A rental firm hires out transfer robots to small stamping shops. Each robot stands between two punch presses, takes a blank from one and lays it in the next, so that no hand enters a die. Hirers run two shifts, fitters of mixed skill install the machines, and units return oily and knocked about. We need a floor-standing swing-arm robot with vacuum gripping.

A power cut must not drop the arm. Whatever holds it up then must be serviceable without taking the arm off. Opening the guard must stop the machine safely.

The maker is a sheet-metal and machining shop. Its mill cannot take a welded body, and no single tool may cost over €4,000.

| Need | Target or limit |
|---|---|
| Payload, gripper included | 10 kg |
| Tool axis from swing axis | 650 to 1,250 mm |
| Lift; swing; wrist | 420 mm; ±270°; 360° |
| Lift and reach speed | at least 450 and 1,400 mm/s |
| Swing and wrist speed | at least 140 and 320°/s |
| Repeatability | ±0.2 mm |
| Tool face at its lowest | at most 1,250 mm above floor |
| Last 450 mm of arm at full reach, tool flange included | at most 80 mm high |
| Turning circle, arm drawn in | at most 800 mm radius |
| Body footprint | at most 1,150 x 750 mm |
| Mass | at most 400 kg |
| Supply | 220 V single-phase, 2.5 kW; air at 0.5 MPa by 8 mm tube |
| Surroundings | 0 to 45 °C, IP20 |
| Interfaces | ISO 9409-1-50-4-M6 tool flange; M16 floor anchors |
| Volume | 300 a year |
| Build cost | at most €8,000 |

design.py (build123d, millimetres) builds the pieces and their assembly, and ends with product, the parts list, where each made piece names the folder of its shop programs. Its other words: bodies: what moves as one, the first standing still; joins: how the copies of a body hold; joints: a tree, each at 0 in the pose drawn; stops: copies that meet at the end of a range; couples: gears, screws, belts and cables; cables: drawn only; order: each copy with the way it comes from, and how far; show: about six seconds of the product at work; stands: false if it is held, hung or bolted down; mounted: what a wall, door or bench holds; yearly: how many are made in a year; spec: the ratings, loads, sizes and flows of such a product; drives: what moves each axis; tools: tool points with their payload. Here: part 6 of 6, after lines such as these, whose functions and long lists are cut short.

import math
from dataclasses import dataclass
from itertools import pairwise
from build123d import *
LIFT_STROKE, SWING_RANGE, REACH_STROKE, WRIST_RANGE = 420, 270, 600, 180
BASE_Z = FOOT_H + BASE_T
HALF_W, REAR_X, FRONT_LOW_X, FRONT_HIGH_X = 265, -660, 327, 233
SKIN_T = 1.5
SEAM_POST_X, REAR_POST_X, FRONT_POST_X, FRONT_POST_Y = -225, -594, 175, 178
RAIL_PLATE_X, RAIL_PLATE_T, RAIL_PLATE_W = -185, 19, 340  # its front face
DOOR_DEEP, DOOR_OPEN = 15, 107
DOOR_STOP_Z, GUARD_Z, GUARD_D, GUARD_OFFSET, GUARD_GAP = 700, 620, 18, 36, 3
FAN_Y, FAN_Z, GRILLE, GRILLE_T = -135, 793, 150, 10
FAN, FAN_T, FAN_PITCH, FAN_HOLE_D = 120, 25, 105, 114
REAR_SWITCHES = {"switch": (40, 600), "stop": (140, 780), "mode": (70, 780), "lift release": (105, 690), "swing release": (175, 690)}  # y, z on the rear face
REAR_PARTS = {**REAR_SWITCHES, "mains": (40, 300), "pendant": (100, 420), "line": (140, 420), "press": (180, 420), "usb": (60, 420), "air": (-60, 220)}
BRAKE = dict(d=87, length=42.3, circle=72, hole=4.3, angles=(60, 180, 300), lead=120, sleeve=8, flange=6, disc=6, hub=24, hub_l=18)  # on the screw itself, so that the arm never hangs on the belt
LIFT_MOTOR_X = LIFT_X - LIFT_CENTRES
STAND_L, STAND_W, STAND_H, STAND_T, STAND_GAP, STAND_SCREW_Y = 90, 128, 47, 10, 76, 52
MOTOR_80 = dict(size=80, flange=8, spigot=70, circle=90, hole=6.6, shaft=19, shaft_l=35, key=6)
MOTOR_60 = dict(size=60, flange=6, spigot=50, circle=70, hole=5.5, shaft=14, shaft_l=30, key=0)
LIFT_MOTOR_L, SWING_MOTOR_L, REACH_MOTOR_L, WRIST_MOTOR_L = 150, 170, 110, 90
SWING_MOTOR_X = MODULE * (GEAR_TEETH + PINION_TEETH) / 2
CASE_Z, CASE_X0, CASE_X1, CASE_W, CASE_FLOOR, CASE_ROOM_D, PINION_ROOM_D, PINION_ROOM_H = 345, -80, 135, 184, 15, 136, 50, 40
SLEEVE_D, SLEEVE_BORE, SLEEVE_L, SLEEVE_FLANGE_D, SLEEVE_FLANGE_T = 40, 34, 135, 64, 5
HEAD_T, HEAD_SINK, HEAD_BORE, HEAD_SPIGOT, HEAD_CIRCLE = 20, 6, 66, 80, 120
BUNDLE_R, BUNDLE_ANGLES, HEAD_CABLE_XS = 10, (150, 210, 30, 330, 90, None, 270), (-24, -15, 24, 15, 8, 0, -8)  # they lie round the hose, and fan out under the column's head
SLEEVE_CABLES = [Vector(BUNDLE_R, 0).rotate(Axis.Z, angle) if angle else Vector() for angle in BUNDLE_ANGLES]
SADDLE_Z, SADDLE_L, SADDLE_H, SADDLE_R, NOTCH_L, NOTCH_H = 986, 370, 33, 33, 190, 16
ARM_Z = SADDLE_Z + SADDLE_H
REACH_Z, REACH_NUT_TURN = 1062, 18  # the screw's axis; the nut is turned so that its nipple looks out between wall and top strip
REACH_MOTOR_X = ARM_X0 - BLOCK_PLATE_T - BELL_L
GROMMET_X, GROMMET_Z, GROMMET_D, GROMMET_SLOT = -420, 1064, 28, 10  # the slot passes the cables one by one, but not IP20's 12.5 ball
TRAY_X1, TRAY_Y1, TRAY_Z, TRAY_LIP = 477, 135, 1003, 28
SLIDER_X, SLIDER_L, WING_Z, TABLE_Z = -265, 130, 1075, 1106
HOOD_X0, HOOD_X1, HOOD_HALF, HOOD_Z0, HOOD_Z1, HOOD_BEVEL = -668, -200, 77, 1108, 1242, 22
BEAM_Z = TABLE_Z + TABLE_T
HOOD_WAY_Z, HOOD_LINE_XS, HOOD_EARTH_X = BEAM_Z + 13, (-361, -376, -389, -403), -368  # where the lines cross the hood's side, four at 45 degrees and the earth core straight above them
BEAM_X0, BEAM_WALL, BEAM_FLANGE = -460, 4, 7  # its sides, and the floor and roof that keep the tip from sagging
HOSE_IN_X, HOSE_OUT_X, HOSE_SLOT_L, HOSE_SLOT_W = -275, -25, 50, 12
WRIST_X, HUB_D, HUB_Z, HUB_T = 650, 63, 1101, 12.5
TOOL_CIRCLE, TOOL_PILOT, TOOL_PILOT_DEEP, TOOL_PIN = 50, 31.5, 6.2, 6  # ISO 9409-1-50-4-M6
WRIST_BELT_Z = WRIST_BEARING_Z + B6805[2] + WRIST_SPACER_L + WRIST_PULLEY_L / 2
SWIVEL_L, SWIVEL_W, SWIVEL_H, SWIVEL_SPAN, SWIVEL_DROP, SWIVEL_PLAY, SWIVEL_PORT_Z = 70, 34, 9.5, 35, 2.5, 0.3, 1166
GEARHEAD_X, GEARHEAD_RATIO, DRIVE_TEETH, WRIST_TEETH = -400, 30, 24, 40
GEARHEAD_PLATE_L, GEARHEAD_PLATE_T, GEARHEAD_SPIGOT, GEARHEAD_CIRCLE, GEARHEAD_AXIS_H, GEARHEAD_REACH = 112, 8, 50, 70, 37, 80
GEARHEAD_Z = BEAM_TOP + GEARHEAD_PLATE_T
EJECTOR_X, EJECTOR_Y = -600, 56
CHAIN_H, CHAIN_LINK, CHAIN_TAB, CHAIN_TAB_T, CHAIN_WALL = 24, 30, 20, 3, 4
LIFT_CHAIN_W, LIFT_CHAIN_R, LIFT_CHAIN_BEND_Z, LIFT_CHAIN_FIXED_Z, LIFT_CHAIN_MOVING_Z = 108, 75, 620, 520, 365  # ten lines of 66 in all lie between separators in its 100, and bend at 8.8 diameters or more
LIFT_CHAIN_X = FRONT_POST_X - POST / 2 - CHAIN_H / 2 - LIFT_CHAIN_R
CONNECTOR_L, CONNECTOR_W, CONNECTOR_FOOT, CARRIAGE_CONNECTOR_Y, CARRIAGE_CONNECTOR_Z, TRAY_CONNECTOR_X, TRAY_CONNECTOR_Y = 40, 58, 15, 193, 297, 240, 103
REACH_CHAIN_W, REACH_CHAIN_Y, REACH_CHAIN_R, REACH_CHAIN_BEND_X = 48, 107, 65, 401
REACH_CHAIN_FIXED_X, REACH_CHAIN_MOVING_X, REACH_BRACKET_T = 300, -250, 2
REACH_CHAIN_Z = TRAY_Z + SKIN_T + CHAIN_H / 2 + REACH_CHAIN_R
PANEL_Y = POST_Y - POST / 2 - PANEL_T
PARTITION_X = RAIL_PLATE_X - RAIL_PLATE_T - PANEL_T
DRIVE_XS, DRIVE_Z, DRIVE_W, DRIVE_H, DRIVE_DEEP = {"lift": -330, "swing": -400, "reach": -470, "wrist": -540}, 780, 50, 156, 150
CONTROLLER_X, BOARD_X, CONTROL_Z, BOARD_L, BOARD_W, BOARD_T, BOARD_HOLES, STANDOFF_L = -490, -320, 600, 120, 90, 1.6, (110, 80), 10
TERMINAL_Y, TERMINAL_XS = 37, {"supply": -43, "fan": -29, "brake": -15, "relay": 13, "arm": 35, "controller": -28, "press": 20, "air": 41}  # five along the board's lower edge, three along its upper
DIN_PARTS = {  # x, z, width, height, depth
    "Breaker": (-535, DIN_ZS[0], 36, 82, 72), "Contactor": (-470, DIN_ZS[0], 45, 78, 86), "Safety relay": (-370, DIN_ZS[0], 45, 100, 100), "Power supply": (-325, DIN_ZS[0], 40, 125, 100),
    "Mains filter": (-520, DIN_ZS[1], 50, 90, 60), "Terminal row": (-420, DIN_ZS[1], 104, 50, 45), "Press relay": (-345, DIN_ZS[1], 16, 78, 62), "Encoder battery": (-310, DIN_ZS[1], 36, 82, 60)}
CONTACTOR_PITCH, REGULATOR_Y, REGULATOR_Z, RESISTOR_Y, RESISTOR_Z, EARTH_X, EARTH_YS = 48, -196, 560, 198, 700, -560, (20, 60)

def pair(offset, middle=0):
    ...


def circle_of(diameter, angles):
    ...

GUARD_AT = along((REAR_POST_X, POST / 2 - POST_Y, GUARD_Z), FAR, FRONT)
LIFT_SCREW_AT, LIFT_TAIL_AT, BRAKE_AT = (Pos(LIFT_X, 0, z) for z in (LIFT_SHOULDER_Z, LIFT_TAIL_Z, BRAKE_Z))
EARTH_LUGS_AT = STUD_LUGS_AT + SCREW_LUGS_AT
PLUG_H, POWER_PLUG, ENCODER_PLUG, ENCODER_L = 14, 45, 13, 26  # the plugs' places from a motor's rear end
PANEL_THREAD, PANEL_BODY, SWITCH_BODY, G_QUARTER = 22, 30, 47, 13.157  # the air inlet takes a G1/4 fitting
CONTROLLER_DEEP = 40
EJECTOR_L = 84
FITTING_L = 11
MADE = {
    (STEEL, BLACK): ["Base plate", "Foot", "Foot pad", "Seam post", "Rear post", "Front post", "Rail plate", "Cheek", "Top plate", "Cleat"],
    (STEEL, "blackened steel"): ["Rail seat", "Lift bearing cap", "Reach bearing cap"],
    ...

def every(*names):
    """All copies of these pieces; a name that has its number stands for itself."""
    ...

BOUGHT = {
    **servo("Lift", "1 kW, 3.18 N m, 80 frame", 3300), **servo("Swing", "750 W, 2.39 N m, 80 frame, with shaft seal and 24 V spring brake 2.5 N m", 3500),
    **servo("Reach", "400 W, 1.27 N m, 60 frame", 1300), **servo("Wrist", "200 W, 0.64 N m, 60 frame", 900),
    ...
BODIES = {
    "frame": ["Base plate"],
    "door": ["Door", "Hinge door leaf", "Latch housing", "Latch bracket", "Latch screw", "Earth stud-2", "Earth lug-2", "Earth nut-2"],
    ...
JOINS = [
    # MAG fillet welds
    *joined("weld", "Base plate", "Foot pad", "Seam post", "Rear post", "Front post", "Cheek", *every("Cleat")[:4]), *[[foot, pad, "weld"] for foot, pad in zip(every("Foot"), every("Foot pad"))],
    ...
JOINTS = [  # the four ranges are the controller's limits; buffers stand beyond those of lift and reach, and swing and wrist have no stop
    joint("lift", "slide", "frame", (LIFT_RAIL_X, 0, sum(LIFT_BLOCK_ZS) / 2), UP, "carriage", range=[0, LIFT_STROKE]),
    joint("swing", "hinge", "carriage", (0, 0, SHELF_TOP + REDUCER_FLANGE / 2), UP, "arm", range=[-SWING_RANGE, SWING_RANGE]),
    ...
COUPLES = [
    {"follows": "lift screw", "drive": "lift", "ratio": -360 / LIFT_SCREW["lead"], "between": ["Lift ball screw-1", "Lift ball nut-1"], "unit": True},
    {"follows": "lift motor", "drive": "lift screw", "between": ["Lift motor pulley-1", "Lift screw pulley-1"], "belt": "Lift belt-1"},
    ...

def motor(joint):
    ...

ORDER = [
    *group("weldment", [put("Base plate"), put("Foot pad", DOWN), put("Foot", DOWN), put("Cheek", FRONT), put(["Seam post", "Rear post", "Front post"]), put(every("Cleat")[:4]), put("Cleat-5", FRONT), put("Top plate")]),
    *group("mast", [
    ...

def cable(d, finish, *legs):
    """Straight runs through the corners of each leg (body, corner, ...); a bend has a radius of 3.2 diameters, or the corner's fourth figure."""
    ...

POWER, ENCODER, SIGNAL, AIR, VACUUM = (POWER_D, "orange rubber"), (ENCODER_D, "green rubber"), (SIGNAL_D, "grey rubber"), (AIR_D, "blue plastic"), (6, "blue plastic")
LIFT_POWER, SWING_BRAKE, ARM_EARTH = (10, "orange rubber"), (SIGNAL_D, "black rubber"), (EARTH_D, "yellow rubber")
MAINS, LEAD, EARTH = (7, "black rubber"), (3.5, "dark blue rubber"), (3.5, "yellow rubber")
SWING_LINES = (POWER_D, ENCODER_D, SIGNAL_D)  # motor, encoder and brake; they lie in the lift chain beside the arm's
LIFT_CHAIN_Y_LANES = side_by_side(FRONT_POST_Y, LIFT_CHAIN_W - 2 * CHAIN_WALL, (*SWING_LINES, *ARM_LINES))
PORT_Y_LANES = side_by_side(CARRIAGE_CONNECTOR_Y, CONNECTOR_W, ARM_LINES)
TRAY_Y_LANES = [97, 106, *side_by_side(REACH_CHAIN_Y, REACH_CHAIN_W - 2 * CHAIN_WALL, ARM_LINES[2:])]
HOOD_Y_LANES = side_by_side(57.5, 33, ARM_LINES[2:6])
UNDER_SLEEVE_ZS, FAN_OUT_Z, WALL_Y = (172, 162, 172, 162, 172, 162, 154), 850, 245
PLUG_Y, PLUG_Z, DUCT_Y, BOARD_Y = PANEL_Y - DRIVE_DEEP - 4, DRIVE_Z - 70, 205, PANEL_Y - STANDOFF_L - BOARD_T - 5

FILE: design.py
NOTCH_Z, DROP_X, TRAY_WAY_Z, BARB_X = ARM_Z - NOTCH_H / 2, LIFT_CHAIN_X - LIFT_CHAIN_R, REACH_CHAIN_Z - REACH_CHAIN_R, WRIST_X - SWIVEL_L / 2 - FITTING_L


def on_board(name):
    return (BOARD_X + TERMINAL_XS[name], BOARD_Y, CONTROL_Z + (TERMINAL_Y + 4) * (1 if name in ("controller", "press", "air") else -1))


def from_drive(joint, plug):
    return (DRIVE_XS[joint] + (-12 if plug == POWER else 12), PLUG_Y, PLUG_Z)


def lift_way(lane, start):
    """Down the bay, along the far wall, and over the standing chain to the carriage."""
    y, z, up = LIFT_CHAIN_Y_LANES[lane], BASE_Z + 10 + 9 * lane, LIFT_CHAIN_X + LIFT_CHAIN_R
    floor = dict.fromkeys([(*start[-1][:2], z), (start[-1][0], DUCT_Y, z), (-190, DUCT_Y, z), (-120, WALL_Y, z), (30, WALL_Y, z), (up - 50, y, z), (up, y, z)])
    return [("frame", *start, *floor), *lift_chain(y)]


def to_swing_motor(kind, lane, start, plug_z, shift=-4):
    y, x, z = LIFT_CHAIN_Y_LANES[lane], SWING_MOTOR_X + shift, LIFT_CHAIN_MOVING_Z - 60
    plug_z += CASE_Z - SWING_MOTOR_L
    return cable(*kind, *lift_way(lane, start), ("carriage", (DROP_X, y, z), (x, y, z), (x, y, plug_z), (x, MOTOR_80["size"] / 2 + PLUG_H, plug_z)))


def to_carriage(kind, line, start):
    """The first length of a line to the arm; it ends at the carriage's connector."""
    lane, top = len(SWING_LINES) + line, CARRIAGE_CONNECTOR_Z + CONNECTOR_L / 2
    return cable(*kind, *lift_way(lane, start), ("carriage", (DROP_X, LIFT_CHAIN_Y_LANES[lane], top + 42), (DROP_X, PORT_Y_LANES[line], top + 7), (DROP_X, PORT_Y_LANES[line], top)))

def swing_way(line):
    """On from that connector: straight up the swing's axis through sleeves and column, and out by the saddle's notch to the tray."""
    ring, z, x, y, foot = SLEEVE_CABLES[line], UNDER_SLEEVE_ZS[line], HEAD_CABLE_XS[line], PORT_Y_LANES[line], CARRIAGE_CONNECTOR_Z - CONNECTOR_L / 2
    return [("carriage", (DROP_X, y, foot), (DROP_X, y, foot - 12), (ring.X + 14, y, z + 40), (ring.X + 14, y, z), (ring.X + 14, 130, z), (ring.X, 50, z), (ring.X, ring.Y, z), (ring.X, ring.Y, CASE_Z + SLEEVE_L + 5)),
            ("arm", (ring.X, ring.Y, FAN_OUT_Z), (x, ring.Y, SADDLE_Z - 2 * HEAD_T), (x, ring.Y, SADDLE_Z - HEAD_T), (x, ring.Y, NOTCH_Z), (x, TRAY_Y_LANES[line], NOTCH_Z))]


def to_slide(kind, line, start, *end):
    """A line to the upper arm in three lengths: chain cable to the carriage, torsion cable to the tray's connector, and chain cable round the rolling chain."""
    y = TRAY_Y_LANES[line]
    near, far = pair(CONNECTOR_L / 2, TRAY_CONNECTOR_X)
    return [to_carriage(kind, line, start), cable(*kind, *swing_way(line), ("arm", (150, y, NOTCH_Z), (near - 20, y, TRAY_WAY_Z), (near, y, TRAY_WAY_Z))),
            cable(*kind, ("arm", (far, y, TRAY_WAY_Z)), *reach_chain(y), ("slide", (REACH_CHAIN_MOVING_X - 30, y, TABLE_Z + CHAIN_H / 2), *end))]


def hood_way(line):
    """On from the rolling chain, through the notch in the hood."""
    k = line - 2
    y, inside = TRAY_Y_LANES[line], HOOD_Y_LANES[k]
    turn = HOOD_LINE_XS[k] + y - HOOD_HALF  # so that it meets its hole in the notch plate
    return [(turn + 25, y, HOOD_WAY_Z), (turn, y, HOOD_WAY_Z), (turn - y + inside, inside, HOOD_WAY_Z)]


def lift_chain(y):
    up, down, arch = *pair(-LIFT_CHAIN_R, LIFT_CHAIN_X), LIFT_CHAIN_BEND_Z + LIFT_CHAIN_R
    return [("frame", (up, y, LIFT_CHAIN_FIXED_Z + CHAIN_LINK), (up, y, arch, LIFT_CHAIN_R), (down, y, arch, LIFT_CHAIN_R)), ("carriage", (down, y, LIFT_CHAIN_MOVING_Z + CHAIN_LINK))]


def reach_chain(y):
    bend, low, high = REACH_CHAIN_BEND_X + REACH_CHAIN_R, *pair(REACH_CHAIN_R, REACH_CHAIN_Z)
    return [("arm", (REACH_CHAIN_FIXED_X + CHAIN_LINK, y, low), (bend, y, low, REACH_CHAIN_R), (bend, y, high, REACH_CHAIN_R), (REACH_CHAIN_BEND_X - 5, y, high)), ("slide", (REACH_CHAIN_MOVING_X + CHAIN_LINK, y, TABLE_Z + CHAIN_H / 2))]


def motor_cables(plug):
    """The four motors' power cables, or their encoder cables."""
    k, back = (0, POWER_PLUG) if plug == POWER else (1, ENCODER_PLUG)
    x, y, lift_z = from_drive("lift", plug)[0], PLUG_Y - 15 * k, BASE_Z + STAND_H + LIFT_MOTOR_L - back
    lift_x, tray_y, side = LIFT_MOTOR_X - MOTOR_80["size"] / 2 - PLUG_H / 2, TRAY_Y_LANES[k], MOTOR_60["size"] / 2 + PLUG_H / 2
    grommet_x, grommet_z, wrist_x = GROMMET_X + 3 - 6 * k, GROMMET_Z - 3 + 6 * k, GEARHEAD_X - GEARHEAD_REACH - WRIST_MOTOR_L + back
    reach_x, reach_y, over = REACH_MOTOR_X - REACH_MOTOR_L + back, side + 2 + 9 * k, REACH_Z + 29
    into_plug = [(reach_x + 9, reach_y, REACH_Z)] if plug == POWER else [(reach_x + 85, reach_y, grommet_z), (reach_x + 40, side + 2, over), (reach_x, side + 2, over), (reach_x, side + 2, REACH_Z + 9)]
    return [
        cable(*(LIFT_POWER, ENCODER)[k], ("frame", from_drive("lift", plug), (x, PLUG_Y, 470), (lift_x, y, 410), (lift_x, y, lift_z), (lift_x, 9, lift_z))),
        to_swing_motor(plug, k, [from_drive("swing", plug)], back),
        to_carriage(plug, k, [from_drive("reach", plug)]),
        cable(*plug, *swing_way(k), ("arm", (-290, tray_y, NOTCH_Z), (-370, tray_y, grommet_z), (grommet_x, tray_y, grommet_z), (grommet_x, reach_y, grommet_z), *into_plug)),
        *to_slide(plug, 2 + k, [from_drive("wrist", plug)], *hood_way(2 + k), (BEAM_X0 - 5 - 25 * k, HOOD_Y_LANES[k], HOOD_WAY_Z), (wrist_x, side, HOOD_WAY_Z), (wrist_x, side, GEARHEAD_Z + GEARHEAD_AXIS_H - 9)),
    ]


def terminal(name, way, side, copy=0):
    """One of a switchgear part's terminals, in its upper (1) or lower (-1) row."""
    x, z, width, height, depth = DIN_PARTS[name]
    return [(x + CONTACTOR_PITCH * copy + width * ((way + 0.5) / max(2, width // 13) - 0.5), PANEL_Y - depth + 17, z + side * 0.38 * height)]


def plug(x, z, depth):
    return [(x, PANEL_Y - depth, z)]


def controller(way, side):
    return plug(CONTROLLER_X + 36 * way - 54, CONTROL_Z + 40 * side, CONTROLLER_DEEP + 6)


def board(name):
    x, y, z = on_board(name)
    return [(x, y, z), (x, y, z + math.copysign(22, z - CONTROL_Z))]


def rear(name, shift=0, reach=40):
    x, (y, z) = REAR_X + (SWITCH_BODY if name in REAR_SWITCHES else PANEL_BODY), REAR_PARTS[name]
    return [(x, y, z + shift), (x + reach, y, z + shift)]


def down_from(name, shift, reach, z):
    """Out of a part on the rear face, and down behind it."""
    start, out = rear(name, shift, reach)
    return [start, out, (*out[:2], z)]


def lug(number, out=20):
    """The end of an earth lug's barrel, and a point straight out from it."""
    return [tuple((EARTH_LUGS_AT[number - 1] * Pos(20 + x, 0, 4)).position) for x in (0, out)]


def wire(kind, start, end, y):
    """A lead in the bay: out from one part to the plane y, across, and in to the other."""
    return cable(*kind, ("frame", *start, (start[-1][0], y, start[-1][2]), (end[-1][0], y, end[-1][2]), *end[::-1]))


ELBOW_X, ELBOW_Z, EJECTOR_FACE = PARTITION_X - 27, REGULATOR_Z + 9, EJECTOR_X + EJECTOR_L / 2
BRAKE_LEAD = (BRAKE_AT * circle_of(BRAKE["d"], [BRAKE["lead"]])[0] * Pos(0, 0, 25)).position

# Rails
#   220 V, 16 A: mains socket, main switch, breaker, filter; from there to the power supply, and through both contactors in series to the terminal row.
#   Earth goes to a screw of its own in the base plate; a second one feeds the row's earth terminals, and these the panel, the drives with their motors, and a stud each on enclosure, door, deck and shroud.
#   A 2.5 mm2 earth core runs with the arm's lines to the carriage, the tray and the slide plate; hood, motor cover and deck lid are bonded by their screws, on masked seats.
#   24 V, 5 A: power supply to the controller (0.4 A), the safety relay and contactor coils (0.6 A), the drives' control supply (4 x 0.3 A), the IO board (1.7 A, fused at 3 A) and the two brake release buttons.
#   3.6 V: the battery keeps the four encoders counting while the main switch is off; a stop leaves the 24 V, and so the drives' electronics and encoders, on.
# Loads
#   Lift 1 kW, swing 750 W, reach 400 W, wrist 200 W: a servo drive each (20, 15, 9 and 5 A peak, a third of that rated), fed from the terminal row; green encoder cable.
#   Their orange cable is screened: 4 x 1.5 mm2, laid fixed, to the lift, and 4 x 0.75 mm2 to the others. The swing's brake has a black cable of its own, 2 x 0.5 mm2.
#   Lift and swing brakes 24 V 0.83 and 0.4 A, press relay 0.03 A, vacuum valve and blow-off valve 0.1 A each: the IO board's four switched outputs. Fan 0.17 A: the board's fused 24 V.
#   No two of the board's plugs can be swapped: supply, fan, brakes and relay each have a keyed two-pole housing of another pitch, and air, press and arm 3, 4 and 5 poles.
#   Braking resistor: on the lift drive, for all four, whose DC links are joined.
#   The controller caps the four motors' joint power at 1800 W, which keeps the robot's input under 2.5 kW.
#   Vacuum switch, air pressure switch, press top dead centre, double blank: the board's four opto-coupled inputs. The grey cable to the arm carries both valves and the vacuum switch.
# Safety
#   Two channels to the safety relay pass the stop button, the door guard switch, the stops of pendant and line, and then the mode switch. The relay's instant contacts tell the controller and give each drive a quick stop (0.2 s at most);
#   0.5 s later its delayed contacts take the torque off and drop both contactors (stop category 1). Without power each drive shorts its motor, and the two spring brakes close.
#   AUTO: the channels go on through the cell's fence, and the reset is the button outside the cell's gate; both come in by the line socket. The robot itself, which stands inside the sweep, has no reset.
#   TEACH: they go through the pendant's three-position enabling switch instead, and the reset is the pendant's. The switch's fourth contact holds the controller to hold-to-run jogging at 250 mm/s, and blocks the press.
#   Turning the key breaks both channels, so that each change of mode stops the robot until that mode's reset is pressed. The reset lies in the relay's feedback loop, in series with the contactors' mirror contacts.
#   The leads of the brakes and of the press relay pass an auxiliary contact of each contactor, in series. The controller reads the press relay's guided NC contact back.
#   Each brake's two leads then pass its own release button. While that is held, it puts this one coil straight on the power supply, with the drives off: the swing is pushed by hand, and the lift
#   creeps down against its shorted motor or is wound up at the hexagon under the deck lid. Reach and wrist have no brake.
# Moving lines
#   The arm's lines part at a connector on the carriage and one on the tray: chain cable for 7.5 diameters of radius in the chains, and between them torsion cable for +-360 degrees a metre.
#   That stands as one straight bundle in a braided sleeve on the swing's axis, clamped at the lower sleeve's mouth and in the column's head, with 5 of slack; +-270 degrees twist its 754 by 358 degrees a metre.
CABLES = [
    # the reach chain's upper run slopes straight down to its pivoting bracket; its lower run carries itself beyond the tray
    *[cable(18, "black plastic", *lift_chain(y)) for y in pair(LIFT_CHAIN_W / 2 - 9, FRONT_POST_Y)], *[cable(21, "black plastic", *reach_chain(y)) for y in pair(REACH_CHAIN_W / 2 - 10.5, REACH_CHAIN_Y)],
    *motor_cables(POWER), *motor_cables(ENCODER),
    to_swing_motor(SWING_BRAKE, 2, [*down_from("swing release", -4, 18, 500), (-595, DUCT_Y, 400)], POWER_PLUG, 4),
    *to_slide(SIGNAL, 4, [on_board("arm"), (on_board("arm")[0], BOARD_Y, 480), (on_board("arm")[0], DUCT_Y, 420)],
              *hood_way(4), *[(x, HOOD_Y_LANES[2], z) for x, z in ((-450, HOOD_WAY_Z), (-500, BEAM_Z + 55), (EJECTOR_X + 38, BEAM_Z + 55))]),
    cable(*AIR, ("frame", *rear("air", reach=70), (-400, REGULATOR_Y - 25, REAR_PARTS["air"][1]), (ELBOW_X, REGULATOR_Y - 25, REAR_PARTS["air"][1]), (ELBOW_X, REGULATOR_Y - 25, ELBOW_Z))),
    *to_slide(AIR, 5, [(ELBOW_X, REGULATOR_Y + 25, ELBOW_Z), (ELBOW_X, REGULATOR_Y + 25, 390), (ELBOW_X, DUCT_Y, 390)], *hood_way(5), (-500, HOOD_Y_LANES[3], HOOD_WAY_Z), (-535, 60, HOOD_WAY_Z), (EJECTOR_FACE, 60, HOOD_WAY_Z)),
    *to_slide(ARM_EARTH, 6, [*terminal("Terminal row", 5, -1), (terminal("Terminal row", 5, -1)[0][0], 165, 281)],
              *[(x, y, HOOD_WAY_Z + 8) for x, y in ((-335, TRAY_Y_LANES[6]), (HOOD_EARTH_X, TRAY_Y_LANES[6]), (HOOD_EARTH_X, lug(9)[0][1]))], *lug(9)[::-1]),
    cable(*EARTH, ("carriage", (DROP_X + CHAIN_H / 2, FRONT_POST_Y, 308), (40, FRONT_POST_Y, 308), (lug(8)[1][0], FRONT_POST_Y, lug(8)[1][2]), *lug(8)[::-1])),
    cable(*EARTH, ("arm", *[(TRAY_CONNECTOR_X - CONNECTOR_L / 2 - x, TRAY_Y1 - 5.5, TRAY_WAY_Z) for x in (0, 200, 220)], *lug(5)[::-1])),
    cable(*VACUUM, ("slide", (EJECTOR_FACE, 50, BEAM_Z + 35), (-510, 50, BEAM_Z + 35), (-470, 50, GEARHEAD_Z + 21), (-365, 50, GEARHEAD_Z + 21), (-322, 0, GEARHEAD_Z + 21), (HOSE_IN_X - 23, 0, GEARHEAD_Z + 21), (HOSE_IN_X + 20, 0, WRIST_BELT_Z),
                    (HOSE_OUT_X - 27, 0, WRIST_BELT_Z), (HOSE_OUT_X + 20, 0, SWIVEL_PORT_Z), (BARB_X, 0, SWIVEL_PORT_Z))),
    cable(*MAINS, ("frame", *rear("mains", 4, 42), *rear("switch", -4, 25)[::-1])), wire(MAINS, rear("switch", 4, 25), terminal("Breaker", 0, 1), 110),
    wire(MAINS, terminal("Breaker", 0, -1), terminal("Mains filter", 0, 1), 120), wire(MAINS, terminal("Mains filter", 2, 1), terminal("Contactor", 0, -1), 112),
    wire(MAINS, terminal("Contactor", 0, 1), terminal("Contactor", 1, 1, 1), 118), wire(MAINS, terminal("Contactor", 1, -1, 1), terminal("Terminal row", 3, 1), 118),
    wire(LEAD, terminal("Mains filter", 2, -1), terminal("Power supply", 0, -1), 100),
    *[wire(MAINS, terminal("Terminal row", way, 1), plug(x - 12, DRIVE_Z, DRIVE_DEEP + 8), 45) for way, x in zip((7, 5, 2, 0), DRIVE_XS.values())],
    cable(*EARTH, ("frame", *rear("mains", -6, 130), *lug(6, 50)[::-1])), wire(EARTH, terminal("Terminal row", 0, -1), [*lug(7), (*lug(7)[1][:2], 235)], 105),
    wire(EARTH, terminal("Terminal row", 1, -1), [*lug(1, 30), (REAR_X + 45, *lug(1, 30)[1][1:])], 80),
    cable(*EARTH, ("frame", *terminal("Terminal row", 2, -1), (-440, 60, 281), (-440, -100, 150), (-360, -170, 150)), ("door", *lug(2, 30)[::-1])),
    wire(EARTH, terminal("Terminal row", 3, -1), [*lug(3, 16), (-284, -100, 905), (-225, -100, 905), (-225, -100, 440), (-400, -100, 400)], 30),
    wire(EARTH, terminal("Terminal row", 4, -1), [*lug(4), (-190, -200, 300), (-380, -200, 300)], -100),
    *[cable(*LEAD, ("frame", *[(x, DUCT_Y - 25, DRIVE_Z + DRIVE_H / 2 + z) for x, z in ((a - 8, 0), (a - 8, 25), (b + 18, 25), (b + 18, 0))])) for a, b in pairwise(DRIVE_XS.values())],
    wire(LEAD, terminal("Power supply", 0, 1), board("supply"), 120), wire(LEAD, terminal("Power supply", 1, 1), controller(3, -1), 102), wire(LEAD, terminal("Power supply", 2, 1), terminal("Safety relay", 1, 1), 112),
    wire(LEAD, down_from("stop", 0, 13, 540), terminal("Safety relay", 0, 1), 95), wire(LEAD, terminal("Safety relay", 0, -1), terminal("Contactor", 2, -1, 1), 122), wire(LEAD, terminal("Safety relay", 1, -1), terminal("Contactor", 2, -1), 106),
    wire(LEAD, terminal("Safety relay", 0, 1), controller(2, -1), 124), wire(LEAD, [tuple((GUARD_AT * Pos(GUARD_OFFSET, 0, 25)).position)], terminal("Safety relay", 0, 1), 84),
    wire(LEAD, rear("pendant", 6, 28), terminal("Safety relay", 1, 1), 72), wire(LEAD, rear("line", 6, 40), terminal("Safety relay", 1, 1), 78),
    *[wire(SIGNAL, controller(way, 1), plug(x + 12, DRIVE_Z, DRIVE_DEEP + 8), 54) for way, x in zip((3, 2, 1, 0), DRIVE_XS.values())],
    wire(SIGNAL, plug(on_board("controller")[0], CONTROL_Z + TERMINAL_Y, STANDOFF_L + BOARD_T + 9), controller(3, 1), 150),
    wire(SIGNAL, rear("usb", reach=22), controller(0, -1), 105), wire(SIGNAL, rear("pendant", reach=34), controller(1, -1), 140), wire(SIGNAL, rear("line", reach=46), controller(1, -1), 98),
    wire(LEAD, rear("press", 4, 52), board("press"), 92), wire(LEAD, rear("press", -4, 58), terminal("Press relay", 0, -1), 115),
    wire(LEAD, board("relay"), terminal("Contactor", 1, 1), 108), wire(LEAD, board("brake"), terminal("Contactor", 1, 1), 100), wire(LEAD, terminal("Contactor", 1, -1), terminal("Contactor", 0, 1, 1), 128),
    wire(LEAD, terminal("Contactor", 0, -1, 1), terminal("Press relay", 1, 1), 108),
    *[wire(LEAD, down_from(name, shift, reach, z), source, y) for name, z in (("lift release", 575), ("swing release", 565))
      for shift, reach, source, y in ((0, 25, terminal("Contactor", 0, -1, 1), 36), (5, 30, terminal("Power supply", 1, 1), 42))],
    *[wire((2, colour), rear("lift release", shift - 5, 20), [(x, y, BRAKE_LEAD.Z + shift) for x, y in ((BRAKE_LEAD.X, BRAKE_LEAD.Y), (RAIL_PLATE_X, 46), (RAIL_PLATE_X - 60, 46))], 20 + shift)
      for shift, colour in ((-1.9, "red rubber"), (1.9, "black rubber"))],
    wire(LEAD, terminal("Safety relay", 2, -1), terminal("Contactor", 2, 1, 1), 90), wire(LEAD, terminal("Contactor", 2, 1, 1), terminal("Contactor", 2, 1), 124),
    wire(LEAD, terminal("Press relay", 0, 1), controller(2, -1), 66),
    *[wire(SIGNAL, down_from("mode", shift, reach, 520), rear(name, -6, reach + SWITCH_BODY - PANEL_BODY), y) for name, shift, reach, y in (("pendant", -7, 18, 134), ("line", -2, 24, 105))],
    *[wire(LEAD, down_from("mode", shift, reach, 560), end, y) for shift, reach, end, y in ((2, 30, terminal("Safety relay", 0, 1), 40), (5, 35, terminal("Contactor", 2, 1), 28), (8, 40, controller(0, -1), 34))],
    *[wire(SIGNAL, terminal("Safety relay", 2, 1), plug(x + 12, DRIVE_Z + 25, DRIVE_DEEP + 8), 12) for x in DRIVE_XS.values()],
    *[wire(LEAD, terminal("Encoder battery", 0, 1), plug(x + 12, DRIVE_Z - 48, DRIVE_DEEP + 8), 62) for x in DRIVE_XS.values()],
    wire(LEAD, board("air"), [(ELBOW_X - 16, REGULATOR_Y + 10, REGULATOR_Z + 35), (ELBOW_X - 16, REGULATOR_Y + 10, REGULATOR_Z + 104)], 120),
    *[wire((2, colour), [(x + shift, y, z) for x, y, z in board("fan")], [(REAR_X + SKIN_T + FAN_T, FAN_Y + 45, FAN_Z - 45 + shift), (REAR_X + 60 - shift, FAN_Y + 45, FAN_Z - 45 + shift), (REAR_X + 60 - shift, FAN_Y + 45, 530 + shift)], 88 + shift)
      for shift, colour in ((-1.9, "red rubber"), (1.9, "black rubber"))],
    cable(*LEAD, ("frame", *[(x, RESISTOR_Y, z) for x, z in ((PARTITION_X - 12, RESISTOR_Z + 75), (PARTITION_X - 12, DRIVE_Z + 110), (DRIVE_XS["lift"] + 10, DRIVE_Z + 110), (DRIVE_XS["lift"] + 10, DRIVE_Z + DRIVE_H / 2))])),
]

product = {
    "name": "Four-axis swing-arm press-transfer robot",
    "yearly": 300,
    "pieces": {**{name: {"folder": name.lower().replace(" ", "_"), "material": material, "finish": finish} for (material, finish), names in MADE.items() for name in names}, **BOUGHT},
    "bodies": {body: every(*names) for body, names in BODIES.items()},
    "joins": JOINS,
    "joints": JOINTS,
    "couples": COUPLES,
    "stops": [{"joint": "door", "at": 0, "between": ["Door-1", "Cleat-5"]}, {"joint": "door", "at": DOOR_OPEN, "between": ["Door-1", "Enclosure-1"]}],
    "drives": [
        {"joint": "lift", "by": every(*motor("Lift")), "rated": 1800, "peak": 5400, "speed": 500, "brake": True},  # the brake on the screw holds 2500 N
        {"joint": "swing", "by": every(*motor("Swing")), "rated": 200, "peak": 600, "speed": 156, "brake": True},
        {"joint": "reach", "by": every(*motor("Reach")), "rated": 220, "peak": 660, "speed": 1560, "brake": False},
        {"joint": "wrist", "by": every(*motor("Wrist")), "rated": 25, "peak": 27, "speed": 360, "brake": False},  # the drive's current limit keeps the peak to what twelve belt teeth bear, 845 N
    ],
    "tools": [{"on": "Spindle-1", "at": [WRIST_X, 0, HUB_Z], "payload_kg": 10}],
    "cables": CABLES,
    "order": ORDER,
    "show": [
        {"move": {"lift": 260, "swing": -60}, "seconds": 0.9}, {"move": {"reach": REACH_STROKE}, "seconds": 0.6}, {"move": {"lift": 160}, "seconds": 0.4}, {"move": {"lift": 160}, "seconds": 0.2},
        {"move": {"lift": 400}, "seconds": 0.6}, {"move": {"reach": 0}, "seconds": 0.6}, {"move": {"swing": 90, "wrist": -150}, "seconds": 1.2}, {"move": {"reach": REACH_STROKE}, "seconds": 0.6},
        {"move": {"lift": 160}, "seconds": 0.6}, {"move": {"lift": 160}, "seconds": 0.2}, {"move": {"reach": 0, "lift": 260}, "seconds": 0.6}, {"move": {"swing": 0, "wrist": 0, "lift": 0}, "seconds": 0.9},
    ],
    "stands": False,
    "mounted": every("Foot"),  # anchored to the floor
    "spec": {"grams": 330000, "volts": 220, "watts": 2500, "ip": 20, "celsius": [0, 45], "mates": [["Spindle-1", f"PCD {TOOL_CIRCLE}"]],
             "flows": [{"of": "air", "bar": 0.85, "in": [BARB_X + 2, 0, SWIVEL_PORT_Z], "out": [WRIST_X, 0, HUB_Z + TOOL_PILOT_DEEP + 2], "bore": 3}]},
}
